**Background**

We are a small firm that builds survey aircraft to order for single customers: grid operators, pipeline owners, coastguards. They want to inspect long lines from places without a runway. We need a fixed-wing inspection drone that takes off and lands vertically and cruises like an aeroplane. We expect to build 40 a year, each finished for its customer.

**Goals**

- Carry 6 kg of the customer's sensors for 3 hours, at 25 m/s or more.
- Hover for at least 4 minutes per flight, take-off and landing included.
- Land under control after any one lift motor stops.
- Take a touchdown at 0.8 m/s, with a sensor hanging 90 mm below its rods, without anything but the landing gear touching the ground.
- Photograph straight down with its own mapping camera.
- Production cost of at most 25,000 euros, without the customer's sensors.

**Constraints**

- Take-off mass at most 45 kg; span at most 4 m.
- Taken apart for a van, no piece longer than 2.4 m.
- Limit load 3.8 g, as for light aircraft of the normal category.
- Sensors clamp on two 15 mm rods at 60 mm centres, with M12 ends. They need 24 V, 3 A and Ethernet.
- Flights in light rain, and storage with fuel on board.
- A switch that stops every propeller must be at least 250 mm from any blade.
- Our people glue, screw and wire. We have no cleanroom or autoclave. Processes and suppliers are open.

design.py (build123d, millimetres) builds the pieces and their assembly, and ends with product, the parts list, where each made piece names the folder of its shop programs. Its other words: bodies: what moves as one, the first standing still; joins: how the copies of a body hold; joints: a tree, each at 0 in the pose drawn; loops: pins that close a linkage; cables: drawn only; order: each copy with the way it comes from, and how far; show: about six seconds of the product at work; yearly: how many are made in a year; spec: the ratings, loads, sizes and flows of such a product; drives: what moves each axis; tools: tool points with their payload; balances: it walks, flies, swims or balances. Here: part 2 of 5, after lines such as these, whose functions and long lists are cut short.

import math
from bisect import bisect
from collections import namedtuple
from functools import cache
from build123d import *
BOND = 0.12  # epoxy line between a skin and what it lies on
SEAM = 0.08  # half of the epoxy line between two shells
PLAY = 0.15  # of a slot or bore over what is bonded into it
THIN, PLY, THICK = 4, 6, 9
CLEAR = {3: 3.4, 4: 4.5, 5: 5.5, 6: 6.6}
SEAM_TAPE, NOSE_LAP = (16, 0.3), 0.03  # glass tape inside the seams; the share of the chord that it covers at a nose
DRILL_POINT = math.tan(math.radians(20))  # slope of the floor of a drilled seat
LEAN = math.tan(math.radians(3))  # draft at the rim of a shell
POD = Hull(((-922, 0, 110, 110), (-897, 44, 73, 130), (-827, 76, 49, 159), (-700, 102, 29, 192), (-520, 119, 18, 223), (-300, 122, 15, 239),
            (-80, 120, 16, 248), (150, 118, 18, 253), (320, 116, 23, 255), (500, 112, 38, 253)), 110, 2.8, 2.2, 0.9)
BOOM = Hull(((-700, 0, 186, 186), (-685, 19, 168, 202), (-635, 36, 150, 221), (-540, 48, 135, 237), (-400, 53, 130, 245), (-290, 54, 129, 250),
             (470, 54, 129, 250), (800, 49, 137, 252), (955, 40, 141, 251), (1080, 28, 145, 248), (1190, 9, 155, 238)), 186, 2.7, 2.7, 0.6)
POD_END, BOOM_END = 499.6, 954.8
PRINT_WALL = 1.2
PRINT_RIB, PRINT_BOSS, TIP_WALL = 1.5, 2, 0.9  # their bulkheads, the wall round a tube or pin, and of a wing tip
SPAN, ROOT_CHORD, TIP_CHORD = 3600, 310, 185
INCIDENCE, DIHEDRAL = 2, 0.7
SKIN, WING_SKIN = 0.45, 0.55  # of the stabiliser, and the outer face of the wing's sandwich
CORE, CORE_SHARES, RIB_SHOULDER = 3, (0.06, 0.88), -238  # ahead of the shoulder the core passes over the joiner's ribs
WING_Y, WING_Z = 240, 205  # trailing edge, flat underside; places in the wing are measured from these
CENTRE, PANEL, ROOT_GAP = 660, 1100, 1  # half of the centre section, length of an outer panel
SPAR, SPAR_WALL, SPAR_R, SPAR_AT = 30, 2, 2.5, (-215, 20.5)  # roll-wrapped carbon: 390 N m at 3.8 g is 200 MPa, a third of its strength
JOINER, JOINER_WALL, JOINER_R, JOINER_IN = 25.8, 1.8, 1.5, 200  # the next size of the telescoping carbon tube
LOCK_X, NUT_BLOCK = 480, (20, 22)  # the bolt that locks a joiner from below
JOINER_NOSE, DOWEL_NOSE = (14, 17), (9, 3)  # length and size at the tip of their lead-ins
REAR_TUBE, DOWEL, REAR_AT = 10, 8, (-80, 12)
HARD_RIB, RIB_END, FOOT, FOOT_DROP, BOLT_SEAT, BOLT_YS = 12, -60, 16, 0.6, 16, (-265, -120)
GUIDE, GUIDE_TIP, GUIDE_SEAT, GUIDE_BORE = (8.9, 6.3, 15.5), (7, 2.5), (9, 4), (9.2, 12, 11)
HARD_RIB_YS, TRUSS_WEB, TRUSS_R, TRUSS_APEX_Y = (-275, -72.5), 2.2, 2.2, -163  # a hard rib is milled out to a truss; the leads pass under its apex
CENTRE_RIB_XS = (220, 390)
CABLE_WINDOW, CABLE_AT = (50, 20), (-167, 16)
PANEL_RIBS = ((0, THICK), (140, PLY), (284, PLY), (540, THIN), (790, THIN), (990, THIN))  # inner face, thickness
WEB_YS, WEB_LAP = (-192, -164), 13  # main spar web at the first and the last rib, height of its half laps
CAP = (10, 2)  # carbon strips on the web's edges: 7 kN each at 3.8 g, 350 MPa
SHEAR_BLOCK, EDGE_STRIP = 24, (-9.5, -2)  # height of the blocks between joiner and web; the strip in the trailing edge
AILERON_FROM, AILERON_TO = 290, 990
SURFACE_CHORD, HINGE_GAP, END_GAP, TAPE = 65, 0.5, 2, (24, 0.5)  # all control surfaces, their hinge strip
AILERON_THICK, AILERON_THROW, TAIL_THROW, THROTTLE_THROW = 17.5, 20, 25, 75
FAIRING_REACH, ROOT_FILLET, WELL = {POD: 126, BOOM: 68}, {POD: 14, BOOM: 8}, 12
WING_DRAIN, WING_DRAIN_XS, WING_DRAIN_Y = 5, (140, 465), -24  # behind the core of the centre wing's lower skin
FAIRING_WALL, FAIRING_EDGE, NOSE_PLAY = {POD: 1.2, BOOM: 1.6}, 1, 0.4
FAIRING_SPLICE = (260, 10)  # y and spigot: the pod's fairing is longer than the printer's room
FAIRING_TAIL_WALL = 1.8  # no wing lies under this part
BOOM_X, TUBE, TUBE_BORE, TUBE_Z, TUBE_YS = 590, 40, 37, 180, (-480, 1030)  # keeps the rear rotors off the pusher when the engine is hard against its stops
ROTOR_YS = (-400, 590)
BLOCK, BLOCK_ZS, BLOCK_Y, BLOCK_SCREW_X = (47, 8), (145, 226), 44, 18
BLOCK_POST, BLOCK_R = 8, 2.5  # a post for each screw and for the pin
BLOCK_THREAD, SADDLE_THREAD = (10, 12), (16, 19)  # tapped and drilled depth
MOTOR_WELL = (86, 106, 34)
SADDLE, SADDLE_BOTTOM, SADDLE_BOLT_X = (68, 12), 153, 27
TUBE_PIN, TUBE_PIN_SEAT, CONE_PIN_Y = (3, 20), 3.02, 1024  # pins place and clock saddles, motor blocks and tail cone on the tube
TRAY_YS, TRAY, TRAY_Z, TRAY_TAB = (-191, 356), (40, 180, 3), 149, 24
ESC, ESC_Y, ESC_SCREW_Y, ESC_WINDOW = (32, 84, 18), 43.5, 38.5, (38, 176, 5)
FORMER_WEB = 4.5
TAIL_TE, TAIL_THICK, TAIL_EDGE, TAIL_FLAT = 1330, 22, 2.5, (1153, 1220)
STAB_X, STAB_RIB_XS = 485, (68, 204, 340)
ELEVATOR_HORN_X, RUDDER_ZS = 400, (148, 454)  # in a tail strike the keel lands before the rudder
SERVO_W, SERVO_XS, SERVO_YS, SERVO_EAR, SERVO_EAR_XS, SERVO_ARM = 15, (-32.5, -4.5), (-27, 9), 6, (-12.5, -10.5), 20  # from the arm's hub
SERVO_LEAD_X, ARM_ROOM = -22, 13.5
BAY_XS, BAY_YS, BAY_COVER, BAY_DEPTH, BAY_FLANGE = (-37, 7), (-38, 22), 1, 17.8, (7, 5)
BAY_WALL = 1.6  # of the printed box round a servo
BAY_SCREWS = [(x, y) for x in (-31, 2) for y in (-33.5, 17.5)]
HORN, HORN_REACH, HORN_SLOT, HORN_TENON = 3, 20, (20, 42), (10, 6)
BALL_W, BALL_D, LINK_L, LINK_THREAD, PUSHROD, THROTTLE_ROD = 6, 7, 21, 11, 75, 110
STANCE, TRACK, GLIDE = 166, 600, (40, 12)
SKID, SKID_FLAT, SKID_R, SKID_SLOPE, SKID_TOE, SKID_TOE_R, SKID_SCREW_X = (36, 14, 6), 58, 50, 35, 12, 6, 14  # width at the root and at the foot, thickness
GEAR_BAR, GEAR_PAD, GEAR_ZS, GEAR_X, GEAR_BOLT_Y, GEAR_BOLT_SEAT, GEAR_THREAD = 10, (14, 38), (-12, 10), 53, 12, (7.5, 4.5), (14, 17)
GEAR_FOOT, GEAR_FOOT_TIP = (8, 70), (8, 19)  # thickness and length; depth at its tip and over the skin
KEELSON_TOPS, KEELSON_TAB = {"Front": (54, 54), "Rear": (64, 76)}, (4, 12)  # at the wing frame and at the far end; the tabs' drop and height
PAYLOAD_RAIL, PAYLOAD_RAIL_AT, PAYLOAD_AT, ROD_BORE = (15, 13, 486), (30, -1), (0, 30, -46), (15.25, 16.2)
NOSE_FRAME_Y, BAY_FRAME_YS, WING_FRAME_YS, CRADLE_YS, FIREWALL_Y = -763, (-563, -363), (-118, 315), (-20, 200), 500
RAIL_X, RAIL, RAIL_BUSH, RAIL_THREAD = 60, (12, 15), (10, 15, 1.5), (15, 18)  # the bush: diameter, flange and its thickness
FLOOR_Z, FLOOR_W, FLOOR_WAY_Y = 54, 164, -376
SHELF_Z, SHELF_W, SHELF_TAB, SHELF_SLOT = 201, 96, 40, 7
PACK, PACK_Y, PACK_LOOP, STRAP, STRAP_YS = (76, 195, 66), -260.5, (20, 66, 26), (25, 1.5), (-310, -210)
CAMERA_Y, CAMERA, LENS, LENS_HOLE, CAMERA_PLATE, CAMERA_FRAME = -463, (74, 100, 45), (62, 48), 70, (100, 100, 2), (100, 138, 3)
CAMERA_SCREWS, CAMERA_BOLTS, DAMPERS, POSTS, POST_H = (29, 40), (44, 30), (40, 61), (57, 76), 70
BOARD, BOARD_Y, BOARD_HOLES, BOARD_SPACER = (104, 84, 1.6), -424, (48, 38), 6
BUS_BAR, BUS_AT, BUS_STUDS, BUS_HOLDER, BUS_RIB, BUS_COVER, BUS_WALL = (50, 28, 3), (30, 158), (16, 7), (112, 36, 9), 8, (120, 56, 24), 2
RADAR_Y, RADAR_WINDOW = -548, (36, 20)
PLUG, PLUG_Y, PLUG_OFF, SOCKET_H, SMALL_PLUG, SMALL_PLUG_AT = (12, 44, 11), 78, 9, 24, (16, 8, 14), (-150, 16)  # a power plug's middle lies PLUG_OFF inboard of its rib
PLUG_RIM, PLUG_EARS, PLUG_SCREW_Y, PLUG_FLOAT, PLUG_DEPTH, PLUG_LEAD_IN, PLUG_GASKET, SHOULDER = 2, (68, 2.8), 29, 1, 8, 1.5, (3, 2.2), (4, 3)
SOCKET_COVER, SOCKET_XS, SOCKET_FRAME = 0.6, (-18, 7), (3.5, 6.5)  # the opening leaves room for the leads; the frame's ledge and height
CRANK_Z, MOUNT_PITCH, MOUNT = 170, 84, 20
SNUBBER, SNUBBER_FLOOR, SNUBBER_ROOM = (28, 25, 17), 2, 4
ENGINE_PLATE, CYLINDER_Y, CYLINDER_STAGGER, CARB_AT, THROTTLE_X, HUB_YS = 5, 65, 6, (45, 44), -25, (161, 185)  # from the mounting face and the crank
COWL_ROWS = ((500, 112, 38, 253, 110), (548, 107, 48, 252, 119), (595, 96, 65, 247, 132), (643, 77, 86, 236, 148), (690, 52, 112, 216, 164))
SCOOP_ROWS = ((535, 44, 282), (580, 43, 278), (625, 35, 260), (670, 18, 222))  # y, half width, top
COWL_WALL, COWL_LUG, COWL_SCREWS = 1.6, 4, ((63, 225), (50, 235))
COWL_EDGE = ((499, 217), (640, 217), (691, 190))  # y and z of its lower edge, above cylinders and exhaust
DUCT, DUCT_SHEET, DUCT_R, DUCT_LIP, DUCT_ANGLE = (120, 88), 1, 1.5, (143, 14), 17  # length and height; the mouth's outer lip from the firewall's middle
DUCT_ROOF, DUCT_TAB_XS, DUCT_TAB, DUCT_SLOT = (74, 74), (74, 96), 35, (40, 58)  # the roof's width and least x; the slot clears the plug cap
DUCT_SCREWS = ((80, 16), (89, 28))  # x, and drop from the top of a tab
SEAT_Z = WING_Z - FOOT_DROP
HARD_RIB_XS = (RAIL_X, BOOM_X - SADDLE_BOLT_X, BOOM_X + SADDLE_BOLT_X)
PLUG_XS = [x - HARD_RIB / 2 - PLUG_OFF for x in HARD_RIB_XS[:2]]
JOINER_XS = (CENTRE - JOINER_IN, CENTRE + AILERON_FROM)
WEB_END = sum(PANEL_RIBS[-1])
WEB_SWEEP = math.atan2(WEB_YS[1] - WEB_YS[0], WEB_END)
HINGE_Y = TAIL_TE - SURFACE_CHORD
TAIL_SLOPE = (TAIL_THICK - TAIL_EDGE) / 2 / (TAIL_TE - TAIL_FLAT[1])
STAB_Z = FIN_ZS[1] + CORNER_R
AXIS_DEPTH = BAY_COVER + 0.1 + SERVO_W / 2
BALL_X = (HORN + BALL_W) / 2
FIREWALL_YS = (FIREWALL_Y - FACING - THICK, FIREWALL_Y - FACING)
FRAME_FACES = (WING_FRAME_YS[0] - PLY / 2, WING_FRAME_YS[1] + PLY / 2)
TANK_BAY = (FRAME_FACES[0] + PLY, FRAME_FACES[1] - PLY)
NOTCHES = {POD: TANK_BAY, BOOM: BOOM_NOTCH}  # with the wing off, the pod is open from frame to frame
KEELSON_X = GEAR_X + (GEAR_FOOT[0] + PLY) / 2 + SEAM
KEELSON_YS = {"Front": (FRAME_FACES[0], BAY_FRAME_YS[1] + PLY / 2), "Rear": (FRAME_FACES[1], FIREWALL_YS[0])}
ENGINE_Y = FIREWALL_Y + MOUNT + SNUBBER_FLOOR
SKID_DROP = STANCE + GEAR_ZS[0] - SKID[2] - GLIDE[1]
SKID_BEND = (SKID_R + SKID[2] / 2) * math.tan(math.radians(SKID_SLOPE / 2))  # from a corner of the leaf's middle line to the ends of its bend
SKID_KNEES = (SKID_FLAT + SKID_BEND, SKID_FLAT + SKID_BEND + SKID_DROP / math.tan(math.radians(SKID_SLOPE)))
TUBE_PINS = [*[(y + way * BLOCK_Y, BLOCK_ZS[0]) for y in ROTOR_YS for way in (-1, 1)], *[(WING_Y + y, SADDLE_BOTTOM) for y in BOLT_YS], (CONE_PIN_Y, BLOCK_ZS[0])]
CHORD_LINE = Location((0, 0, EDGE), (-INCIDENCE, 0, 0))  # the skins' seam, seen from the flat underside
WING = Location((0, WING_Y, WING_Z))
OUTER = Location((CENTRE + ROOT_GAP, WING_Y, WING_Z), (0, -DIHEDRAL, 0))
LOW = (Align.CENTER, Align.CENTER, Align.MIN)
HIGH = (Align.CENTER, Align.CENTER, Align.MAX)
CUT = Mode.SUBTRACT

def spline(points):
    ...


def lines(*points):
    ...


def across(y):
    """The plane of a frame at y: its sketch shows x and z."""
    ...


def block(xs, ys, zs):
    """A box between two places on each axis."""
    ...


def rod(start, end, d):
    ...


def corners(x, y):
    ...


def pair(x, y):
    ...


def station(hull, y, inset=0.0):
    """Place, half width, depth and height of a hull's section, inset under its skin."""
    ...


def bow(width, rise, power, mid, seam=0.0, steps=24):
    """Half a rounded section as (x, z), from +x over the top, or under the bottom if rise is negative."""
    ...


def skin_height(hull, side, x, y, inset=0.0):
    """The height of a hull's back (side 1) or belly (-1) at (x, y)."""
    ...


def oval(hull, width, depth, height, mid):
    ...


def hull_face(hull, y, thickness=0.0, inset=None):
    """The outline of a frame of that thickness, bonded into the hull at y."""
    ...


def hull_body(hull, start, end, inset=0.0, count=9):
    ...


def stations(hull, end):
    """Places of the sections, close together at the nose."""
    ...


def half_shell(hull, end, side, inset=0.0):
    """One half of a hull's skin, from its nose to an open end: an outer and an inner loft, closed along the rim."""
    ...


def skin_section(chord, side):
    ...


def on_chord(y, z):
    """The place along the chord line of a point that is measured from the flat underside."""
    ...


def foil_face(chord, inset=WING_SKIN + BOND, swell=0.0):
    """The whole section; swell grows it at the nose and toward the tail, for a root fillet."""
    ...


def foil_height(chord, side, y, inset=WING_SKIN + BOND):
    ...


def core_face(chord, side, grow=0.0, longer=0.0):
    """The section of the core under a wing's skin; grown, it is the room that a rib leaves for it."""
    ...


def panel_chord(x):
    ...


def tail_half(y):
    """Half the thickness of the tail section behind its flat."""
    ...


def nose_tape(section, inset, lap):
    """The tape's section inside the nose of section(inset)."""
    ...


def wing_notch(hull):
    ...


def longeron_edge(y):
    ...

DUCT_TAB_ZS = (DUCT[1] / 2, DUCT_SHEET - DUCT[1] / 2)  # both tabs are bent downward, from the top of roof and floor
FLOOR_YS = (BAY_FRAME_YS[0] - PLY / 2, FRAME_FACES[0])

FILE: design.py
def make_floor():
    """Under the packs it lies on the front keelsons; the leads of the power hatch rise through it at both ends."""
    with BuildPart() as floor:
        with BuildSketch():
            with Locations((0, sum(FLOOR_YS) / 2)):
                Rectangle(FLOOR_W, FLOOR_YS[1] - FLOOR_YS[0])
            with Locations(*[place for y in STRAP_YS for place in pair(FLOOR_W / 2, y)]):
                Rectangle(FLOOR_W - 4 * PACK[0] / 2 - 2, STRAP[0] + 2, mode=CUT)
            with Locations(*pair(PACK[0] / 2, PACK_Y)):
                RectangleRounded(36, 60, 12, mode=CUT)
            with Locations((0, FLOOR_YS[1])):
                RectangleRounded(72, 54, 6, mode=CUT)
            with Locations((0, FLOOR_WAY_Y - 2)):
                SlotOverall(68, 13, mode=CUT)
            with Locations((0, RADAR_Y)):
                RectangleRounded(*RADAR_WINDOW, 4, mode=CUT)
            with Locations((0, CAMERA_Y)):
                RectangleRounded(CAMERA_PLATE[0] + 4, CAMERA_PLATE[1] + 3, 10, mode=CUT)
                with Locations(*corners(*DAMPERS)):
                    Circle(CLEAR[4] / 2, mode=CUT)
                with Locations(*corners(*POSTS)):
                    Circle(CLEAR[3] / 2, mode=CUT)
        extrude(amount=THIN)
    return floor.part


def make_pack_stop():
    with BuildPart() as stop:
        with BuildSketch():
            RectangleRounded(140, 12, 2)
        extrude(amount=THICK)
    return stop.part


COMPUTER_AT, COMPUTER = (-42, -624), (64, 96, 26)
BACKUP_AT, BACKUP = (52, -630), (46, 106, 26)
DECK_WINDOWS = ((-42, -624, 44, 80), (52, -630, 28, 88), (48, -722, 60, 54), (-54, -742, 44, 18))  # x, y, width and length


def make_nose_deck():
    """Lies on the longerons, ahead of the camera bay."""
    front, back = NOSE_FRAME_Y + PLY / 2, FLOOR_YS[0]
    edge = [(longeron_edge(y) - 3, y) for y in (front, (front + back) / 2, back)]
    with BuildPart() as deck:
        with BuildSketch():
            Polygon(*edge, *[(-x, y) for x, y in edge[::-1]], align=None)
            with Locations(*[(x + way * (size[0] / 2 + 2), y) for (x, y), size in ((COMPUTER_AT, COMPUTER), (BACKUP_AT, BACKUP)) for way in (1, -1)]):
                Rectangle(4, STRAP[0] + 2, mode=CUT)
            with Locations((0, -705)):
                Circle(8, mode=CUT)
            for x, y, width, length in DECK_WINDOWS:
                with Locations((x, y)):
                    RectangleRounded(width, length, 8, mode=CUT)
        extrude(amount=THIN)
    return deck.part


def make_avionics_deck():
    """Stands on four posts over the camera."""
    with BuildPart() as deck:
        with BuildSketch():
            RectangleRounded(2 * POSTS[0] + 12, 2 * POSTS[1] + 16, 6)
            with Locations(*corners(*POSTS), *[(x, y + BOARD_Y - CAMERA_Y) for x, y in corners(*BOARD_HOLES)]):
                Circle(CLEAR[3] / 2, mode=CUT)
            with Locations((0, BOARD_Y - CAMERA_Y)):
                RectangleRounded(84, 62, 12, mode=CUT)
        extrude(amount=THIN)
    return deck.part


def make_shelf():
    """Behind the tank: it carries the throttle servo."""
    front, back = FRAME_FACES[1], FIREWALL_YS[0]
    with BuildPart() as shelf:
        with BuildSketch():
            with Locations((0, (front + back) / 2)):
                Rectangle(SHELF_W, back - front)
            with Locations((0, (front - PLY + FIREWALL_YS[1]) / 2)):
                Rectangle(SHELF_TAB, FIREWALL_YS[1] - front + PLY)
            with Locations(*pair(MOUNT_PITCH / 2, back)):
                RectangleRounded(20, 24, 4, mode=CUT)
            with Locations((0, front + 45)):
                RectangleRounded(40, 60, 12, mode=CUT)
        extrude(amount=THIN)
    return shelf.part


def make_camera_frame():
    """Stands on the four dampers; the camera passes through it from below."""
    with BuildPart() as frame:
        with BuildSketch():
            RectangleRounded(*CAMERA_FRAME[:2], 8)
            RectangleRounded(CAMERA[0] + 2, CAMERA[1] + 2, 6, mode=CUT)
            with Locations((0, DAMPERS[1] - 1), (0, 1 - DAMPERS[1])):
                SlotOverall(56, 8, mode=CUT)
            with Locations(*corners(*DAMPERS)):
                Circle(CLEAR[4] / 2, mode=CUT)
            with Locations(*corners(*CAMERA_BOLTS)):
                Circle(1.5, mode=CUT)
        extrude(amount=CAMERA_FRAME[2])
    return frame.part


def make_camera_plate():
    """Drops out through the belly hatch with the camera on it."""
    with BuildPart() as plate:
        with BuildSketch():
            RectangleRounded(*CAMERA_PLATE[:2], 12)
            Circle(LENS[0] / 2 + 1, mode=CUT)
            with Locations(*corners(*CAMERA_SCREWS), *corners(*CAMERA_BOLTS)):
                Circle(CLEAR[3] / 2, mode=CUT)
        extrude(amount=CAMERA_PLATE[2])
    return plate.part


def make_bus_bar():
    with BuildPart() as bar:
        with BuildSketch():
            RectangleRounded(*BUS_BAR[:2], 3)
            with Locations(*corners(*BUS_STUDS)):
                Circle(CLEAR[5] / 2, mode=CUT)
            with Locations(*bus_screws(0)):
                Circle(CLEAR[3] / 2, mode=CUT)
        extrude(amount=BUS_BAR[2])
    return bar.part


def bus_screws(*xs):
    return [(x, way * BUS_STUDS[1]) for x in xs for way in (1, -1)]


def bus_studs():
    """Outer and inner stud of the upper row, then of the lower; the port bar (plus) first."""
    return [(hand * (BUS_AT[0] + x), y) for hand in (1, -1) for y in (BUS_STUDS[1], -BUS_STUDS[1]) for x in (BUS_STUDS[0], -BUS_STUDS[0])]


def make_bus_holder():
    """Blind pockets hold the nuts, so each bolt clamps metal only and nothing live reaches the frame; the rib parts plus from minus."""
    top = BUS_COVER[2] - BUS_WALL
    with BuildPart() as holder:
        Box(*BUS_HOLDER, align=LOW)
        fillet(holder.edges().filter_by(Axis.Z), 3)
        Box(BUS_RIB, BUS_HOLDER[1], top, align=LOW)
        with BuildSketch(Plane.XY.offset(BUS_HOLDER[2])):
            with Locations(*bus_studs()):
                RegularPolygon(LOCK_NUTS[5][0] / 2 + 0.2, 6, major_radius=False)
        extrude(amount=-LOCK_NUTS[5][1] - 0.6, mode=CUT)
        with Locations(*[(x, y, top if x == 0 else BUS_HOLDER[2]) for x, y in bus_screws(-BUS_AT[0], 0, BUS_AT[0])]):
            Cylinder(1.15, 8.2, align=HIGH, mode=CUT)
    return holder.part


def make_bus_cover():
    """Keeps tools and fingers off the bars; the cables leave by its slots."""
    width, height, depth = BUS_COVER
    with BuildPart() as cover:
        with BuildSketch(Plane.XY.offset(0.5)):
            RectangleRounded(width, height, 4)
        extrude(amount=depth - 0.5)
        with BuildSketch():
            RectangleRounded(width - 2 * BUS_WALL, height - 2 * BUS_WALL, 2)
            with Locations(*[(x, 0) for x, y in bus_studs() if y > 0]):
                Rectangle(10, height + 2)
        extrude(amount=depth - BUS_WALL, mode=CUT)
        with Locations(*bus_screws(0)):
            Hole(CLEAR[3] / 2)
    return cover.part


def make_power_board():
    with BuildPart() as board:
        with BuildSketch():
            Rectangle(*BOARD[:2])
            with Locations(*corners(*BOARD_HOLES)):
                Circle(1.6, mode=CUT)
        extrude(amount=BOARD[2])
    return board.part


def make_skid():
    """A leaf across the belly, its top on z = 0; the legs taper toward the feet, which slide outward as it gives."""
    (root, foot, thickness), toe, ramp = SKID, TRACK / 2 + SKID_TOE, SKID_BEND * math.cos(math.radians(SKID_SLOPE))
    side = [(SKID_KNEES[0], -thickness / 2), (SKID_KNEES[1], -thickness / 2 - SKID_DROP), (toe + 5, -thickness / 2 - SKID_DROP)]
    edge = [(SKID_KNEES[0] + ramp, root / 2), (SKID_KNEES[1] - ramp, foot / 2), (toe, foot / 2)]
    edge += [(x, -y) for x, y in edge[::-1]]
    with BuildPart() as skid:
        with BuildSketch(Plane.XZ):
            with BuildLine():
                FilletPolyline(*[(-x, z) for x, z in side[::-1]], *side, radius=SKID_R + thickness / 2)
                offset(amount=thickness / 2)
            make_face()
        extrude(amount=root, both=True)
        with BuildSketch() as plan:
            Polygon(*edge, *[(-x, -y) for x, y in edge], align=None)
            fillet(plan.vertices().group_by(Axis.X)[0] + plan.vertices().group_by(Axis.X)[-1], SKID_TOE_R)
            with Locations(*pair(SKID_SCREW_X, 0)):
                Circle(CLEAR[5] / 2, mode=CUT)
            with Locations(*pair(TRACK / 2, 0)):
                Circle(3, mode=CUT)
        extrude(amount=STANCE, both=True, mode=Mode.INTERSECT)
    return skid.part


def make_keelson(name):
    """Tabbed into a wing frame and the next one, which take the gear's pitching moment as a couple."""
    (near, far), tops, (drop, height) = KEELSON_YS[name], KEELSON_TOPS[name], KEELSON_TAB
    way = math.copysign(1, far - near)
    keel = [(y, skin_height(POD, -1, KEELSON_X + PLY / 2, y, POD.wall + BOND)) for y in (near + (far - near) * k / 6 for k in range(7))]
    with BuildPart() as keelson:
        with BuildSketch(Plane.YZ):
            add(Face(Wire([spline(keel), *lines(keel[-1], (far, tops[1]), (near, tops[0]), keel[0])])))
            for y, top, board in zip((near, far), tops, (-PLY, PLY if name == "Front" else THICK)):
                with Locations((y + way * board / 2, top - drop - height / 2)):
                    Rectangle(abs(board), height)
            if name == "Front":
                with Locations(*[(y, FLOOR_Z) for y in STRAP_YS]):
                    RectangleRounded(STRAP[0] + 2, 2 * STRAP[1] + 2, 1.5, mode=CUT)
        extrude(amount=PLY / 2, both=True)
    return keelson.part


def make_gear_foot(name):
    """Drawn from the wing frame, in which its tab stands; bonded along a keelson. Its sole passes through the belly."""
    (thickness, length), (tip, root), sole, bottom = GEAR_FOOT, GEAR_FOOT_TIP, GEAR_PAD[1], GEAR_ZS[1]
    top = KEELSON_TOPS[name][0] - KEELSON_TAB[0]
    tab = top - KEELSON_TAB[1]
    with BuildPart() as foot:
        with BuildSketch(Plane.YZ) as outline:
            Polygon((0, bottom), (sole, bottom), (sole, top - root), (length, top - tip), (length, top), (-PLY, top), (-PLY, tab), (0, tab), align=None)
            fillet(outline.vertices().filter_by(lambda v: abs(v.X - sole) < 1e-6 and v.Y > bottom), 4.1)
            with Locations((0, tab - 2.1)):
                Circle(2.1, mode=CUT)
            with Locations((sole / 2, top - 11)):
                SlotOverall(26, 10, mode=CUT)
        extrude(amount=thickness / 2, both=True)
        for y in (sole / 2 - GEAR_BOLT_Y, sole / 2 + GEAR_BOLT_Y):
            add([rod((0, y, bottom), (0, y, bottom + depth), d) for depth, d in zip(GEAR_THREAD, (4, 3.3))], mode=CUT)
    return foot.part


def make_gear_mount():
    """Bolted under two feet from outside; its pads bear on the skid's whole width, and the payload rails slide through it."""
    (bottom, top), (seat, depth) = GEAR_ZS, GEAR_BOLT_SEAT
    with BuildPart() as mount:
        with BuildSketch(Plane.XY.offset(bottom)) as outline:
            Rectangle(2 * GEAR_X, GEAR_BAR)
            with Locations(*pair(GEAR_X, 0)):
                RectangleRounded(*GEAR_PAD, 4)
            fillet(outline.vertices().filter_by(lambda v: abs(abs(v.Y) - GEAR_BAR / 2) < 1e-6), 5.1)
        extrude(amount=top - bottom)
        with Locations(*[Location((x, y, bottom), (180, 0, 0)) for x, y in corners(GEAR_X, GEAR_BOLT_Y)]):
            CounterBoreHole(CLEAR[4] / 2, seat / 2, depth)
        with Locations(*[Location((x, GEAR_BAR / 2, z), (-90, 0, 0)) for x, z in pair(*PAYLOAD_RAIL_AT)]):
            CounterSinkHole(ROD_BORE[0] / 2, ROD_BORE[1] / 2, counter_sink_angle=90)
        for x in (SKID_SCREW_X, -SKID_SCREW_X):
            add([rod((x, 0, bottom), (x, 0, bottom + depth), d) for depth, d in zip(GEAR_THREAD, (5, 4.2))], mode=CUT)
    return mount.part


def cowl_body(inset=0.0):
    wires = []
    for k, (y, width, bottom, top, mid) in enumerate(COWL_ROWS):
        past = bool(inset) * 0.2 * ((k == len(COWL_ROWS) - 1) - (k == 0))
        wires.append((across(y + past) * oval(POD, width - inset, mid - bottom - inset, top - mid - inset, mid)).outer_wire())
    return Solid.make_loft(wires)


def scoop_body(inset=0.0):
    wires = []
    for k, (y, width, top) in enumerate(SCOOP_ROWS):
        arc = bow(width - inset, 54 - inset, 3, top - 54, steps=16)
        wires.append(across(y - bool(inset) * (0.5 if k == 0 else 0)) * Wire([spline(arc), *lines(arc[-1], arc[0])]))
    return Solid.make_loft(wires)


def make_cowl():
    """A hood over the carburettor, which its scoop feeds; cylinders, silencers and tail pipes lie below it in the open air."""
    screws = [place for x, z in COWL_SCREWS for place in pair(x, z)]
    with BuildPart() as cowl:
        add(cowl_body())
        add(scoop_body())
        add(cowl_body(COWL_WALL), mode=CUT)
        add(scoop_body(COWL_WALL) & block((-50, 50), (SCOOP_ROWS[0][0] + 12, 700), (0, 300)), mode=CUT)
        add(scoop_body(COWL_WALL) - cowl_body(0.3), mode=CUT)
        with BuildSketch(across(FIREWALL_Y)):
            for x, z in screws:
                with Locations((x * 1.1, z + (z - CRANK_Z) * 0.05)):
                    Circle(14)
            with Locations(*pair(MOUNT_PITCH / 2, CRANK_Z + MOUNT_PITCH / 2)):
                Circle(SNUBBER[0] / 2 + SNUBBER_ROOM, mode=CUT)
            add(hull_face(POD, FIREWALL_Y, inset=COWL_WALL / 2), mode=Mode.INTERSECT)
        extrude(amount=-COWL_LUG)
        with BuildSketch(Plane.YZ):
            Polygon((COWL_EDGE[0][0], 0), (COWL_EDGE[-1][0], 0), *COWL_EDGE[::-1], align=None)
        extrude(amount=150, both=True, mode=CUT)
        for x, z in screws:
            add(rod((x, FIREWALL_Y, z), (x, FIREWALL_Y + COWL_LUG, z), CLEAR[4]), mode=CUT)
            add(rod((x, FIREWALL_Y + COWL_LUG, z), (x, COWL_ROWS[-1][0], z), 8), mode=CUT)  # way in for screw and key
    return cowl.part


DUCT_WALL = Plane((*DUCT_LIP, 0), x_dir=Vector(0, 1).rotate(Axis.Z, DUCT_ANGLE), z_dir=Vector(-1, 0).rotate(Axis.Z, DUCT_ANGLE))  # x aft along it, z toward the engine


def make_cooling_duct(hand):
    """Drawn about the crank on the firewall. Its mouth stands outside the pod's side and its wall closes in behind the cylinder, so the air must pass the fins;
    on the ground the pusher draws it through. Its roof keeps the heat off the cowl."""
    (length, height), (width, inner), bend = DUCT, DUCT_ROOF, DUCT_R + DUCT_SHEET
    with BuildSketch() as tab:
        with Locations((bend, -bend)):
            Circle(bend)
            Circle(DUCT_R, mode=CUT)
            Rectangle(bend, bend, align=(Align.MAX, Align.MIN), mode=Mode.INTERSECT)
        with Locations((0, -bend)):
            Rectangle(DUCT_SHEET, DUCT_TAB - bend, align=(Align.MIN, Align.MAX))
    with BuildPart() as duct:
        with BuildSketch(Plane(DUCT_WALL.origin, x_dir=DUCT_WALL.z_dir, z_dir=DUCT_WALL.x_dir)):
            with Locations((width, 0)):
                RectangleRounded(2 * width, height, bend)
                RectangleRounded(2 * (width - DUCT_SHEET), height - 2 * DUCT_SHEET, DUCT_R, mode=CUT)
            Rectangle(2 * width, height, mode=Mode.INTERSECT)
        extrude(amount=length)
        add(block((inner, 200), (bend, 200), (-height, height)), mode=Mode.INTERSECT)
        with BuildSketch(DUCT_WALL):
            with Locations((length, 0)):
                SlotOverall(2 * DUCT_SLOT[1], DUCT_SLOT[0])
        extrude(amount=2, both=True, mode=CUT)
        for z in DUCT_TAB_ZS:
            extrude(Plane.YZ.offset(DUCT_TAB_XS[0]) * Pos(0, z) * tab.sketch, DUCT_TAB_XS[1] - DUCT_TAB_XS[0], dir=(1, 0, 0))
            add([rod((x, -1, z - drop), (x, bend, z - drop), CLEAR[4]) for x, drop in DUCT_SCREWS], mode=CUT)
        if hand < 0:
            mirror(about=Plane.YZ, mode=Mode.REPLACE)
    return duct.part


# ---------------------------------------------------------------- Servo bays and linkages

Linkage = namedtuple("Linkage", "hinge bay rod")
SERVO_BALL, HORN_BALL = Vector(BALL_X, 0, AXIS_DEPTH - SERVO_ARM), Vector(0, 0, -HORN_REACH)


def at(place, x=0.0, y=0.0, z=0.0):
    """Where a point of a piece lies once the piece is placed."""
    return (place * Pos(x, y, z)).position


def linkage(hinge, face, turned=False):
    """Frames of a hinge (x along it, y aft, z inward) and of the bay that lies in the face, one pushrod ahead of the horn."""
    ball = at(face.inverse() * hinge, *HORN_BALL)
    ahead = math.sqrt(PUSHROD ** 2 - (ball.Z - SERVO_BALL.Z) ** 2)
    return Linkage(hinge, face * Location((0, ball.Y - ahead, 0), (0, 0, 180 * turned)), PUSHROD)


def tail_linkage(middle):
    wedge = Location((0, HINGE_Y, -tail_half(HINGE_Y)), (math.degrees(math.atan(TAIL_SLOPE)), 0, 0))
    return linkage(middle * wedge, middle * Pos(0, 0, -TAIL_THICK / 2))


AILERON_X = (AILERON_FROM + AILERON_TO) / 2
AILERON = linkage(OUTER * Pos(AILERON_X, -SURFACE_CHORD, 0), OUTER * Pos(AILERON_X, 0, WING_SKIN - SKIN), turned=True)
ELEVATOR = tail_linkage(Pos(ELEVATOR_HORN_X, 0, STAB_Z))
RUDDER = tail_linkage(Location((BOOM_X, 0, sum(RUDDER_ZS) / 2), (0, 90, 0)))
CARB_Y, CARB_Z = ENGINE_Y + CARB_AT[0], CRANK_Z + CARB_AT[1]
THROTTLE = Linkage(Location((THROTTLE_X, CARB_Y, CARB_Z), (0, 180, 0)), Location((THROTTLE_X, CARB_Y - THROTTLE_ROD, SHELF_Z + THIN + BAY_DEPTH), (0, 180, 0)), THROTTLE_ROD)


def bay_block(zs, grow=(0.0, 0.0), radius=3.0):
    with BuildPart() as bay:
        with BuildSketch(Plane.XY.offset(zs[0])):
            with Locations((sum(BAY_XS) / 2, sum(BAY_YS) / 2)):
                RectangleRounded(BAY_XS[1] - BAY_XS[0] + 2 * grow[0], BAY_YS[1] - BAY_YS[0] + 2 * grow[1], radius)
        extrude(amount=zs[1] - zs[0])
    return bay.part


def bay_opening():
    return bay_block((-3, 4), (0.3, 0.3))


def bay_pocket(wall=0.0):
    """The room of a servo with its ears, arm and lead, and the pilot holes of the cover's screws; grown by a wall, it is the box round them."""
    zs = (0, AXIS_DEPTH + SERVO_W / 2 + 0.1 + wall)
    wider = lambda span, by=PLAY: (span[0] - by - wall, span[1] + by + wall)
    with BuildPart() as pocket:
        add(block(wider(SERVO_XS), wider(SERVO_YS), zs))
        add(block(wider(SERVO_EAR_XS), wider(SERVO_YS, SERVO_EAR + PLAY), zs))
        add(block(wider((SERVO_XS[1], 3.5), 0), wider((0, 0), ARM_ROOM), zs))
        if not wall:
            add(block(wider((SERVO_LEAD_X, SERVO_LEAD_X), 4.5), (BAY_YS[0] - 3, 0), (AXIS_DEPTH - 4.5, zs[1])))
        for x, y in BAY_SCREWS:
            add(rod((x, y, 0), (x, y, 8 + wall), 1.8 + 2.5 * wall))
    return pocket.part


def make_servo_frame(hand):
    """Bonded inside a skin by its flange."""
    with BuildPart() as frame:
        add(bay_pocket(BAY_WALL))
        add(bay_block((SKIN + BOND, BAY_COVER + BAY_WALL), BAY_FLANGE, 6))
        add([bay_pocket(), bay_block((-1, BAY_COVER), (0.3, 0.3))], mode=CUT)
        if hand < 0:
            mirror(about=Plane.YZ, mode=Mode.REPLACE)
    return frame.part

def make_servo_cover():
    with BuildPart() as cover:
        add(bay_block((-BAY_COVER / 2, BAY_COVER / 2)))
        with BuildSketch():
            RectangleRounded(5, 2 * ARM_ROOM, 1.5)
            with Locations(*BAY_SCREWS):
                Circle(1.25)
        extrude(amount=BAY_COVER, both=True, mode=CUT)
    return cover.part


def make_horn():
    """Its tenon is bonded in a slot of the surface; the eye lies under the hinge."""
    (front, back), (high, low) = HORN_SLOT, HORN_TENON
    with BuildPart() as horn:
        with BuildSketch(Plane.YZ):
            Polygon((-3, -HORN_REACH + 3), (1.5, -HORN_REACH - 4), (back + 4, -3), (back + 4, 0), (back, 0), (back, low), (front, high), (front, 0), (front - 5, 0), align=None)
            with Locations((0, -HORN_REACH)):
                Circle(4.5)
                Circle(1.5, mode=CUT)
        extrude(amount=HORN / 2, both=True)
    return horn.part


def surface_section(thick, throw):
    """Hinged on one face; the nose is bevelled so that it clears the spar at full throw."""
    return [(0, 0), (SURFACE_CHORD, 0), (SURFACE_CHORD, TAIL_EDGE), (thick * math.tan(math.radians(throw + 3)), thick)]


SURFACES = {"aileron": (surface_section(AILERON_THICK, AILERON_THROW), AILERON_FROM - AILERON_X + END_GAP, AILERON_TO - AILERON_X - END_GAP),
            "elevator": (surface_section(12.6, TAIL_THROW + 5), END_GAP - ELEVATOR_HORN_X, STAB_X - ELEVATOR_HORN_X - END_GAP / 2),
            "rudder": (surface_section(12.6, TAIL_THROW + 5), (RUDDER_ZS[0] - RUDDER_ZS[1]) / 2, (RUDDER_ZS[1] - RUDDER_ZS[0]) / 2)}


def make_surface(kind, hand=1):
    section, start, end = SURFACES[kind]
    with BuildPart() as surface:
        with BuildSketch(Plane.YZ.offset(hand * start)):
            Polygon(*section, align=None)
        extrude(amount=hand * (end - start))
        with BuildSketch():
            with Locations((0, sum(HORN_SLOT) / 2)):
                SlotCenterToCenter(HORN_SLOT[1] - HORN_SLOT[0], HORN + PLAY, rotation=90)
        extrude(amount=AILERON_THICK, mode=CUT)
    return surface.part


def make_hinge_strip(kind):
    section, start, end = SURFACES[kind]
    with BuildPart() as strip:
        with BuildSketch():
            RectangleRounded(end - start - 8, TAPE[0], 2)
        extrude(amount=TAPE[1])
    return strip.part


# ---------------------------------------------------------------- Centre wing

def centre_openings(side):
    """Over the wing bolts in the upper skin. In the lower: the lock bolts' wells, the drains, the sockets, and the feet of the hard ribs, which it spaces while their glue is wet."""
    with BuildSketch() as openings:
        if side > 0:
            with Locations(*[p for x in HARD_RIB_XS for y in BOLT_YS for p in pair(x, on_chord(y, foil_height(ROOT_CHORD, 1, y)))]):
                Circle(WELL / 2)
        else:
            with Locations(*pair(LOCK_X, on_chord(SPAR_AT[0], 0))):
                Circle(WELL / 2)
            with Locations(*[p for x in WING_DRAIN_XS for p in pair(x, WING_DRAIN_Y)]):
                Circle(WING_DRAIN / 2)
            with Locations(*[p for x in HARD_RIB_XS for y in BOLT_YS for p in pair(x, on_chord(y, 0))]):
                RectangleRounded(HARD_RIB + 0.3, FOOT + 9, 2.1)
            with Locations(*[p for x in PLUG_XS for p in pair(x + sum(SOCKET_XS) / 2, on_chord(PLUG_Y - WING_Y, 0))]):
                RectangleRounded(SOCKET_XS[1] - SOCKET_XS[0], PLUG_EARS[0] + 0.6, 2.5)
    return openings.sketch


def make_centre_skin(side):
    with BuildPart() as skin:
        extrude(Plane.YZ * skin_section(ROOT_CHORD, side), CENTRE, both=True)
        extrude(centre_openings(side), 60, both=True, mode=CUT)
    return skin.part


def make_centre_core(side):
    """Slit for the ribs; a bed of thickened epoxy bonds it along the spar."""
    ledge = SOCKET_FRAME[0] + 0.3
    with BuildPart() as core:
        with BuildSketch(Plane.YZ):
            add(core_face(ROOT_CHORD, side))
            with Locations((SPAR_AT[0], SPAR_AT[1] + side * (SPAR / 2 + SEAM + CORE / 2))):
                Rectangle(SPAR - 2 * SPAR_R, CORE)
        extrude(amount=CENTRE - THICK - 0.3, both=True)
        with BuildSketch():
            for xs, thickness, (front, back) in ((HARD_RIB_XS, HARD_RIB, HARD_RIB_YS), (CENTRE_RIB_XS, THIN, (-ROOT_CHORD, RIB_END))):
                with Locations(*[p for x in xs for p in pair(x, (front + back) / 2)]):
                    Rectangle(thickness + 0.6, back - front + 0.6)
            if side < 0:
                with Locations(*pair(LOCK_X, SPAR_AT[0])):
                    Circle(WELL / 2)
                with Locations(*[p for x in PLUG_XS for p in pair(x + sum(SOCKET_XS) / 2, PLUG_Y - WING_Y)]):
                    Rectangle(SOCKET_XS[1] - SOCKET_XS[0] + 2 * ledge, PLUG_EARS[0] + 2 * ledge)
        extrude(amount=60, mode=CUT)
    return core.part


def make_socket_frame():
    """Bonded in the lower skin and against a hard rib. The socket is screwed into it from below, and comes out that way with its leads."""
    ledge, height = SOCKET_FRAME
    end = PLUG_EARS[0] / 2 + ledge
    with BuildPart() as frame:
        add(block((SOCKET_XS[0] - ledge, PLUG_OFF - SEAM), (-end, end), (SOCKET_COVER, SOCKET_COVER + height)))
        add(block((SOCKET_XS[0] + 3, PLUG_OFF), (-PLUG[1] / 2 - 0.3, PLUG[1] / 2 + 0.3), (0, 2 * height)), mode=CUT)
        with Locations((0, PLUG_SCREW_Y), (0, -PLUG_SCREW_Y)):
            Hole(2)
    return frame.part


def make_socket_cover():
    """A fork, clamped flush in the skin by the socket's ears; it shuts the leads' way."""
    with BuildPart() as cover:
        with BuildSketch():
            with Locations((sum(SOCKET_XS) / 2, 0)):
                RectangleRounded(SOCKET_XS[1] - SOCKET_XS[0] - 0.6, PLUG_EARS[0], 2.5)
            with Locations((PLUG[0] / 2, 0)):
                Rectangle(2 * PLUG[0] + 0.4, PLUG[1] + 0.4, mode=CUT)
            with Locations((0, PLUG_SCREW_Y), (0, -PLUG_SCREW_Y)):
                Circle(CLEAR[3] / 2, mode=CUT)
        extrude(amount=SOCKET_COVER)
    return cover.part


def square_tube(size, wall, radius, length):
    with BuildPart() as tube:
        with BuildSketch(Plane.YZ):
            RectangleRounded(size, size, radius)
            if radius > wall:
                RectangleRounded(size - 2 * wall, size - 2 * wall, radius - wall, mode=CUT)
            else:
                Rectangle(size - 2 * wall, size - 2 * wall, mode=CUT)
        extrude(amount=length / 2, both=True)
    return tube.part


def make_centre_spar():
    with BuildPart() as spar:
        add(square_tube(SPAR, SPAR_WALL, SPAR_R, 2 * CENTRE))
        with Locations(*pair(LOCK_X, 0)):
            Cylinder(CLEAR[6] / 2, SPAR, align=HIGH, mode=CUT)
    return spar.part


def make_nose_tape(start, end, chord_at, hand=1):
    """Laid wet into the lower skin's nose; the upper skin closes over it."""
    section = lambda x: Plane.YZ.offset(x) * nose_tape(lambda inset: foil_face(chord_at(x), inset), WING_SKIN + BOND, NOSE_LAP * chord_at(x))
    with BuildPart() as tape:
        add(Solid.make_loft([section(x).outer_wire() for x in (start, end)], ruled=True))
        if hand < 0:
            mirror(about=Plane.YZ, mode=Mode.REPLACE)
    return tape.part


def edge_strip_section():
    return [(y, WING_SKIN + BOND) for y in EDGE_STRIP] + [(y, foil_height(ROOT_CHORD, 1, y)) for y in EDGE_STRIP[::-1]]


def make_edge_strip(length):
    """A wedge between the skins at the trailing edge; both are bonded on it."""
    with BuildPart() as strip:
        with BuildSketch(Plane.YZ):
            Polygon(*edge_strip_section(), align=None)
        extrude(amount=length / 2, both=True)
    return strip.part


def rib_blank(chord, end=-10):
    """Its nose is cut back for the tape."""
    nose = (NOSE_LAP - 1) * chord + 1
    with BuildSketch() as rib:
        add(foil_face(chord))
        with Locations(((nose + end) / 2, 0)):
            Rectangle(end - nose, 100, mode=Mode.INTERSECT)
    return rib.sketch


def centre_rib_sketch(end=-24):
    with BuildSketch() as rib:
        add(rib_blank(ROOT_CHORD, end))
        with Locations(SPAR_AT):
            RectangleRounded(SPAR + PLAY, SPAR + PLAY, SPAR_R, mode=CUT)
        with Locations(REAR_AT):
            Circle((REAR_TUBE + PLAY) / 2, mode=CUT)
    return rib.sketch


def truss_windows():
    """They leave a flange under each skin, posts at spar, bolts and rear tube, and struts that meet the lower flange on each bolt's axis."""
    half = TRUSS_WEB / 2
    top, bottom = (lambda y, side=side: (y, foil_height(ROOT_CHORD, side, y, WING_SKIN + BOND + half)) for side in (1, -1))
    front, spar, rear, tube = ((y - width / 2 - half, y + width / 2 + half)
                               for y, width in ((BOLT_YS[0], FOOT - 1), (SPAR_AT[0], SPAR + PLAY), (BOLT_YS[1], FOOT - 1), (REAR_AT[0], REAR_TUBE + PLAY)))
    apex, front_foot, rear_foot = top(TRUSS_APEX_Y), bottom(BOLT_YS[0]), bottom(BOLT_YS[1])
    on_strut = lambda foot, head, y: (y, foot[1] + (head[1] - foot[1]) * (y - foot[0]) / (head[0] - foot[0]))
    front_knee, rear_knee = on_strut(front_foot, top(spar[0]), front[1]), on_strut(rear_foot, apex, rear[0])
    bays = [(front_knee, top(spar[0]), top(front[1])), (bottom(front[1]), bottom(spar[0]), top(spar[0]), front_knee),
            (bottom(spar[1]), apex, top(spar[1])), (bottom(spar[1]), bottom(rear[0]), rear_knee, apex), (rear_knee, top(rear[0]), apex),
            (bottom(rear[1]), bottom(tube[0]), top(tube[0]), top(rear[1]))]
    with BuildSketch() as windows:
        for bay in bays:
            add(offset(Polygon(*bay, align=None, mode=Mode.PRIVATE), -half, kind=Kind.INTERSECTION, mode=Mode.PRIVATE))
        fillet(windows.vertices(), TRUSS_R)
    return windows.sketch


def hard_rib_sketch():
    with BuildSketch() as rib:
        add(centre_rib_sketch(RIB_END))
        with Locations(*[(y, -FOOT_DROP) for y in BOLT_YS]):
            Polygon((-FOOT / 2, 0), (FOOT / 2, 0), (FOOT / 2 + 5, 5), (-FOOT / 2 - 5, 5), align=None)
        with Locations(*[(y, BOLT_SEAT + 20) for y in BOLT_YS]):
            RectangleRounded(FOOT - 1, 40, 2.2, mode=CUT)
        add(truss_windows(), mode=CUT)
        with Locations((sum(HARD_RIB_YS) / 2, 0)):
            Rectangle(HARD_RIB_YS[1] - HARD_RIB_YS[0], 100, mode=Mode.INTERSECT)
    return rib.sketch


def make_hard_rib():
    """Leads the pod's and the booms' bolts into the spar; its feet are bored for the guide sleeves."""
    bore, depth, mouth = GUIDE_BORE
    with BuildPart() as rib:
        extrude(Plane.YZ * hard_rib_sketch(), HARD_RIB / 2, both=True)
        with Locations(*[Location((0, y, -FOOT_DROP), (180, 0, 0)) for y in BOLT_YS]):
            Hole(CLEAR[6] / 2)
            CounterSinkHole(bore / 2, mouth / 2, depth, 90)
            with Locations((0, 0, -depth)):
                Cone(0, bore / 2, bore / 2 * DRILL_POINT, align=HIGH, mode=CUT)
    return rib.part


def make_centre_rib():
    with BuildPart() as rib:
        with BuildSketch(Plane.YZ):
            add(centre_rib_sketch(RIB_END))
            with Locations((CABLE_AT[0] + 17, CABLE_AT[1])):
                SlotOverall(CABLE_WINDOW[0] + 40, CABLE_WINDOW[1], mode=CUT)
            with Locations((-262, 18)):
                SlotOverall(44, 18, mode=CUT)
        extrude(amount=THIN / 2, both=True)
    return rib.part


def plug_hole():
    return Face.make_rect(SMALL_PLUG[0] + PLAY, SMALL_PLUG[1] + PLAY)


def make_end_rib():
    with BuildPart() as rib:
        with BuildSketch(Plane.YZ):
            add(centre_rib_sketch())
            with Locations(SMALL_PLUG_AT):
                add(plug_hole(), mode=CUT)
        extrude(amount=THICK / 2, both=True)
    return rib.part


def make_fairing(hull):
    """Carries the hull's back over the wing, with a hollow fillet at each root; it is slid along the wing and bonded."""
    front, back, reach, wall = NOTCHES[hull][0] + 0.5, min(NOTCHES[hull][1] - 0.5, FAIRING_SPLICE[0]), FAIRING_REACH[hull], FAIRING_WALL[hull]
    section = lambda x, inset, swell=0.0: (WING * Plane.YZ.offset(x).location * foil_face(ROOT_CHORD, inset, swell)).outer_wire()
    steps = [(reach, 0), (0.92 * reach, 0.15), (0.84 * reach, 0.45), (0.72 * reach, 1)]
    steps += [(-x, share) for x, share in steps[::-1]]
    with BuildPart() as fairing:
        add(hull_body(hull, front, back))
        add(Solid.make_loft([section(x, -BOND - FAIRING_EDGE - share * (wall - FAIRING_EDGE), NOSE_PLAY + share * ROOT_FILLET[hull]) for x, share in steps], ruled=True))
        add(hull_body(hull, front - 1, back + 1, wall), mode=CUT)
        split(bisect_by=Plane.XY.offset(WING_Z))
        hollow = Solid.make_loft([section(x, NOSE_PLAY, NOSE_PLAY + share * ROOT_FILLET[hull]) for x, share in steps[1:-1]], ruled=True)
        add(hollow & block((-200, 200), (front, WING_Y - 2), (WING_Z + wall, 300)), mode=CUT)
        add(Solid.make_loft([section(x, -BOND, NOSE_PLAY) for x in (-200, 200)], ruled=True), mode=CUT)
        add(block((-200, 200), (WING_Y - ROOT_CHORD + 25, WING_Y - 200), (0, WING_Z + 4)), mode=CUT)
        with Locations(*[(x, y, WING_Z) for bolt in BOLT_YS for x, y in pair(RAIL_X if hull is POD else SADDLE_BOLT_X, WING_Y + bolt)]):
            Cylinder(WELL / 2, 100, align=LOW, mode=CUT)
    return fairing.part


def make_fairing_tail():
    """Bonded into the pod's fairing by a spigot; it reaches the rear wing frame."""
    (splice, spigot), back, wall = FAIRING_SPLICE, TANK_BAY[1] - 0.5, FAIRING_WALL[POD]
    with BuildPart() as tail:
        add(hull_body(POD, splice + 0.2, back, 0, 3))
        add(hull_body(POD, splice - spigot, splice + 3, wall + BOND, 3))
        add(hull_body(POD, splice + 2, back + 1, FAIRING_TAIL_WALL, 3), mode=CUT)
        add(hull_body(POD, splice - spigot - 1, splice + 4, wall + BOND + PRINT_WALL, 3), mode=CUT)
        split(bisect_by=Plane.XY.offset(WING_Z))
    return tail.part


# ---------------------------------------------------------------- Outer wings

PANEL_SKIN = OUTER * CHORD_LINE


def aileron_notch(side):
    with BuildSketch() as notch:
        with Locations((AILERON_X, on_chord(-SURFACE_CHORD - HINGE_GAP, AILERON_THICK * (side > 0)) + 50)):
            RectangleRounded(AILERON_TO - AILERON_FROM, 100, END_GAP)
    return notch.sketch


def panel_openings(side):
    with BuildSketch() as openings:
        add(aileron_notch(side))
        if side < 0:
            middle = at(PANEL_SKIN.inverse() * AILERON.bay, sum(BAY_XS) / 2, sum(BAY_YS) / 2)
            with Locations((middle.X, middle.Y)):
                RectangleRounded(BAY_XS[1] - BAY_XS[0] + 0.8, BAY_YS[1] - BAY_YS[0] + 0.8, 3.4)
    return openings.sketch


def make_panel_skin(side, hand):
    with BuildPart() as skin:
        add(Solid.make_loft([(Plane.YZ.offset(x) * skin_section(panel_chord(x), side)).outer_wire() for x in (0, PANEL)], ruled=True))
        extrude(panel_openings(side), 60, both=True, mode=CUT)
        if hand < 0:
            mirror(about=Plane.YZ, mode=Mode.REPLACE)
    return skin.part


def web_y(x):
    return WEB_YS[0] + x * math.tan(WEB_SWEEP)


@cache
def cap_ends(side):
    """The heights of a spar cap's outer face at the first and the last rib; between them it runs straight, bedded in epoxy under the skin."""
    return [side * min(side * foil_height(panel_chord(x), side, web_y(x) + way * CAP[0] / 2) for way in (1, -1)) for x in (0, WEB_END)]


def cap_seat(side, x):
    """The height at x of the face that a cap is bonded on."""
    root, tip = cap_ends(side)
    return root + (tip - root) * x / WEB_END - side * (CAP[1] + SEAM)


def lap_width(own, other):
    return other / math.cos(WEB_SWEEP) + own * math.tan(WEB_SWEEP) + 0.1


def make_panel_core(side, hand):
    """Lies on both sides of the spar cap, and is cut out for joiner, aileron and servo."""
    start, end = PANEL_RIBS[0][1] + 0.3, PANEL - 12.5
    sweep, joiner = Location((0, WEB_YS[0], 0), (0, 0, math.degrees(WEB_SWEEP))), (-JOINER / 2 - 0.3, JOINER / 2 + 0.3)
    with BuildPart() as core:
        add(Solid.make_loft([(Plane.YZ.offset(x) * core_face(panel_chord(x), side)).outer_wire() for x in (start, end)], ruled=True))
        add(sweep * block((0, WEB_END + 1), (-CAP[0] / 2 - 0.3, CAP[0] / 2 + 0.3), (0, 60)), mode=CUT)
        add([block((x - 0.3, x + thickness + 0.3), (RIB_SHOULDER - 0.3, web_y(x)), (0, 60)) for x, thickness in PANEL_RIBS[1:3]], mode=CUT)
        add(OUTER.inverse() * WING * Pos(0, *SPAR_AT) * block((CENTRE, JOINER_XS[1]), joiner, joiner), mode=CUT)
        add(block((AILERON_FROM - 0.2, AILERON_TO + 0.2), (-SURFACE_CHORD - HINGE_GAP - THIN - 0.3, 0), (0, 60)), mode=CUT)
        if side < 0:
            add(OUTER.inverse() * AILERON.bay * bay_block((0, BAY_DEPTH), (BAY_FLANGE[0] + 0.5, BAY_FLANGE[1] + 4)), mode=CUT)
        if hand < 0:
            mirror(about=Plane.YZ, mode=Mode.REPLACE)
    return core.part


def make_panel_rib(k):
    """Bonded between the cores; at the root and round the joiner it reaches the skins. The joiner and the dowel lie level, so their holes sink as the panel rises."""
    start, thickness = PANEL_RIBS[k]
    x, chord, slope = start + thickness / 2, panel_chord(start + thickness), math.tan(math.radians(DIHEDRAL))
    beside_aileron = AILERON_FROM <= start < AILERON_TO
    with BuildSketch() as cores:
        add([core_face(chord, side, BOND, 1) for side in (1, -1)])
        if start < AILERON_FROM:
            with Locations((RIB_SHOULDER, 0)):
                Rectangle(web_y(x) - RIB_SHOULDER, 100, align=(Align.MIN, Align.CENTER), mode=CUT)
    with BuildPart() as rib:
        with BuildSketch(Plane.YZ):
            add(rib_blank(chord, -SURFACE_CHORD - HINGE_GAP - THIN - 0.1 if beside_aileron else -10))
            with Locations((web_y(x), WEB_LAP + 20)):
                Rectangle(lap_width(thickness, PLY), 40, mode=CUT)
            with Locations(*[(web_y(x), cap_seat(side, x) + side * (5 - SEAM / 2)) for side in (1, -1)]):
                Rectangle(lap_width(thickness, CAP[0]), 10, mode=CUT)
            if start < AILERON_FROM:
                with Locations((SPAR_AT[0], SPAR_AT[1] - x * slope)):
                    RectangleRounded(JOINER + PLAY, JOINER + PLAY + thickness * slope, JOINER_R, mode=CUT)
            if k == 0:
                with Locations((REAR_AT[0], REAR_AT[1] - x * slope)):
                    Circle((DOWEL + PLAY) / 2, mode=CUT)
                with Locations(SMALL_PLUG_AT):
                    add(plug_hole(), mode=CUT)
            else:
                height = foil_height(chord, 1, -90)
                add(cores.sketch, mode=CUT)
                with Locations(((web_y(x) - 76) / 2, height / 2 + 1)):
                    SlotOverall(-web_y(x) - 100, height - 9 - 2 * CORE, mode=CUT)
        extrude(amount=thickness / 2, both=True)
    return rib.part


def make_web():
    """Stands between the caps of an outer panel's spar, half-lapped with the ribs."""
    stretch = 1 / math.cos(WEB_SWEEP)
    edge = lambda side: [(x * stretch, cap_seat(side, x)) for x in (0.2, WEB_END - 0.2)]
    with BuildPart() as web:
        with BuildSketch(Plane.XZ):
            Polygon(*edge(-1), *edge(1)[::-1], align=None)
            for start, thickness in PANEL_RIBS:
                with Locations(((start + thickness / 2) * stretch, WEB_LAP + 0.1 - 20)):
                    Rectangle(lap_width(PLY, thickness), 40, mode=CUT)
        extrude(amount=PLY / 2, both=True)
    return web.part


def shear_block_outline(k):
    """Seen from above, between two ribs: one side lies on the joiner, the other on the swept web."""
    xs = (sum(PANEL_RIBS[k]) + SEAM, PANEL_RIBS[k + 1][0] - SEAM)
    return [(x, SPAR_AT[0] + JOINER / 2 + SEAM) for x in xs] + [(x, web_y(x) - PLY / 2 - SEAM) for x in xs[::-1]]


def make_shear_block(k):
    """Hands the spar's load to the joiner over a whole bay: 780 N at 3.8 g, under 1 MPa of shear in its glue."""
    with BuildPart() as wedge:
        with BuildSketch():
            Polygon(*shear_block_outline(k), align=None)
        extrude(amount=SHEAR_BLOCK / 2, both=True)
    return wedge.part


def make_spar_cap():
    with BuildPart() as cap:
        Box(WEB_END - 1, *CAP)
    return cap.part


def make_aileron_spar():
    ends = (AILERON_FROM + 0.05, AILERON_TO - 0.05)
    with BuildPart() as spar:
        with BuildSketch(Plane.XZ):
            tops = [(x, foil_height(panel_chord(x), 1, -SURFACE_CHORD - HINGE_GAP)) for x in (ends[1], AILERON_X, ends[0])]
            Polygon(*[(x, WING_SKIN + BOND) for x in ends], *tops, align=None)
        extrude(amount=THIN / 2, both=True)
    return spar.part


def make_joiner():
    length = JOINER_XS[1] - JOINER_XS[0]
    with BuildPart() as joiner:
        add(square_tube(JOINER, JOINER_WALL, JOINER_R, length).moved(Pos(length / 2, 0, 0)))
        with Locations((LOCK_X - JOINER_XS[0], 0, 0)):
            Cylinder(CLEAR[6] / 2, JOINER, align=HIGH, mode=CUT)
    return joiner.part


def make_joiner_nose():
    """Bonded in the joiner's end; it finds the centre spar from 4 aside."""
    length, tip = JOINER_NOSE
    with BuildPart() as nose:
        for x, size in ((0, JOINER - 0.2), (-length, tip)):
            with BuildSketch(Plane.YZ.offset(x)):
                RectangleRounded(size, size, JOINER_R + 0.5)
        loft()
        with BuildSketch(Plane.YZ):
            RectangleRounded(NUT_BLOCK[1], NUT_BLOCK[1], 1)
        extrude(amount=LOCK_X - NUT_BLOCK[0] / 2 - JOINER_XS[0] - 0.5)
        add(rod((-length, 0, 0), (length, 0, 0), tip - 4), mode=CUT)
    return nose.part


def make_nut_block():
    with BuildPart() as nut:
        Box(NUT_BLOCK[0], NUT_BLOCK[1], NUT_BLOCK[1])
        Hole(3)
    return nut.part


def make_wing_tip(hand):
    """Raked and hollow; its spigot is bonded between the skins."""
    section = lambda x, chord, inset: (Plane.YZ.offset(x) * foil_face(chord, inset)).outer_wire()
    reach = SPAN / 2 - CENTRE - ROOT_GAP - PANEL
    rake = lambda inset: Solid.make_loft([section(0.2 + (reach - 0.2) * part - 1.2 * inset, TIP_CHORD * share, inset) for part, share in ((0, 1), (0.4, 0.92), (0.75, 0.72), (1, 0.35))])
    with BuildPart() as tip:
        add(rake(0))
        add(Solid.make_loft([section(x, panel_chord(PANEL + x), WING_SKIN + BOND) for x in (-12, 0.5)], ruled=True) & block((-20, 1), (-TIP_CHORD - 5, -12), (-5, 40)))
        add(rake(TIP_WALL) & block((1.5, reach), (-TIP_CHORD, -6), (-5, 40)), mode=CUT)
        add(Solid.make_loft([section(x, panel_chord(PANEL + x) - 2 * WING_SKIN, WING_SKIN + BOND + TIP_WALL) for x in (-13, 2)], ruled=True) & block((-20, 2), (-TIP_CHORD - 5, -14), (-5, 40)), mode=CUT)
        if hand < 0:
            mirror(about=Plane.YZ, mode=Mode.REPLACE)
    return tip.part


# ---------------------------------------------------------------- Booms, each drawn about its own middle

def boom_openings(side):
    """Wells for the motors; under the controllers, windows for their heat sinks."""
    with BuildSketch() as openings:
        with Locations(*[(0, y) for y in ROTOR_YS]):
            RectangleRounded(*MOTOR_WELL)
        if side < 0:
            with Locations(*[(0, y) for y in TRAY_YS]):
                RectangleRounded(*ESC_WINDOW)
    return openings.sketch


def make_boom_shell(side):
    with BuildPart() as shell:
        add(half_shell(BOOM, BOOM_END, side))
        extrude(boom_openings(side), 300, mode=CUT)
        if side > 0:
            add(wing_notch(BOOM), mode=CUT)
    return shell.part


def make_boom_tape():
    """Laid wet along the lower shell's rim, about its own seam; the upper shell closes over it."""
    half, wires = SEAM_TAPE[0] / 2, []
    for place in stations(BOOM, BOOM_END - 13):
        y, width, *heights = station(BOOM, place, BOOM.wall + BOND)
        if min(heights) > 3.5 * half:
            edge = (width - LEAN * half) * (1 - (half / min(heights)) ** BOOM.lower) ** (1 / BOOM.lower)
            outer = [(edge, -half), (width, 0), (edge, half)]
            wires.append(across(y) * Wire.make_polygon([*outer, *[(x - SEAM_TAPE[1], z) for x, z in outer[::-1]]]))
    return Solid.make_loft(wires)


def tube_pin_hole(y=0.0):
    return rod((0, y, TUBE_Z - 50), (0, y, TUBE_Z), TUBE_PIN_SEAT)


def make_boom_tube():
    with BuildPart() as tube:
        add(rod((0, TUBE_YS[0], TUBE_Z), (0, TUBE_YS[1], TUBE_Z), TUBE))
        chamfer(tube.edges().filter_by(GeomType.CIRCLE), 0.6)
        add([rod((0, TUBE_YS[0], TUBE_Z), (0, TUBE_YS[1], TUBE_Z), TUBE_BORE), *[tube_pin_hole(y) for y, z in TUBE_PINS]], mode=CUT)
    return tube.part


def former_outline(y, inset=0.0):
    """A flat on each side clears the tape."""
    with BuildSketch() as outline:
        add(hull_face(BOOM, y, THIN, BOOM.wall + BOND + inset))
        Rectangle(2 * station(BOOM, y, BOOM.wall + BOND + inset)[1] - 2.6, 600, mode=Mode.INTERSECT)
    return outline.sketch


def tube_seat(wall=0.0):
    return Face(Wire.make_circle((TUBE + PLAY) / 2 + wall, Plane((0, TUBE_Z))))


def make_former(y, tray=False):
    """A rim and a hub with four spokes, between which the cables run; a tray's tab stands in a pad under the hub."""
    with BuildSketch() as windows:
        add(former_outline(y, FORMER_WEB))
        add(tube_seat(FORMER_WEB), mode=CUT)
        with Locations((0, TUBE_Z)):
            Rectangle(FORMER_WEB, 200, mode=CUT)
            Rectangle(200, FORMER_WEB, mode=CUT)
            if tray:
                Rectangle(TRAY_TAB + PLAY + 2 * FORMER_WEB, 100, align=(Align.CENTER, Align.MAX), mode=CUT)
    with BuildPart() as former:
        with BuildSketch(Plane.XZ):
            add(former_outline(y))
            add([tube_seat(), windows.sketch], mode=CUT)
            if tray:
                with Locations((0, TRAY_Z + TRAY[2] / 2)):
                    Rectangle(TRAY_TAB + PLAY, TRAY[2] + PLAY, mode=CUT)
        extrude(amount=THIN / 2, both=True)
    return former.part


def make_tray():
    with BuildPart() as tray:
        with BuildSketch():
            Rectangle(*TRAY[:2])
            Rectangle(TRAY_TAB, TRAY[1] + 2 * THIN)
            with Locations((0, ESC_Y), (0, -ESC_Y)):
                RectangleRounded(22, 56, 6, mode=CUT)
                with Locations((0, ESC_SCREW_Y), (0, -ESC_SCREW_Y)):
                    Circle(1.5, mode=CUT)
        extrude(amount=TRAY[2])
    return tray.part


def make_motor_block():
    """A ring with posts, pinned and bonded on the tube; two of them carry the upper and the lower motor plate."""
    (ring, thickness), (bottom, top) = BLOCK, BLOCK_ZS
    with BuildPart() as mount:
        with BuildSketch(Plane.XZ) as outline:
            with Locations((0, TUBE_Z)):
                Circle(ring / 2)
            with Locations(*pair(BLOCK_SCREW_X, (bottom + top) / 2)):
                Rectangle(BLOCK_POST, top - bottom)
            with Locations((0, (bottom + TUBE_Z) / 2)):
                Rectangle(BLOCK_POST, TUBE_Z - bottom)
            fillet(outline.vertices().filter_by(lambda v: bottom + 1 < v.Y < top - 1 and abs(v.Y - TUBE_Z) > 1), BLOCK_R)
            add(tube_seat(), mode=CUT)
        extrude(amount=thickness / 2, both=True)
        for x in (BLOCK_SCREW_X, -BLOCK_SCREW_X):
            for z, way in ((bottom, 1), (top, -1)):
                add(rod((x, 0, z), (x, 0, z + way * BLOCK_THREAD[0]), 4), mode=CUT)
                add(rod((x, 0, z), (x, 0, z + way * BLOCK_THREAD[1]), 3.3), mode=CUT)
        add(tube_pin_hole(), mode=CUT)
    return mount.part


SADDLE_OUTLINE = [(SADDLE[0] / 2, SEAT_Z), (-SADDLE[0] / 2, SEAT_Z), (-SADDLE[0] / 2, 184), (-10, SADDLE_BOTTOM), (10, SADDLE_BOTTOM), (SADDLE[0] / 2, 184)]
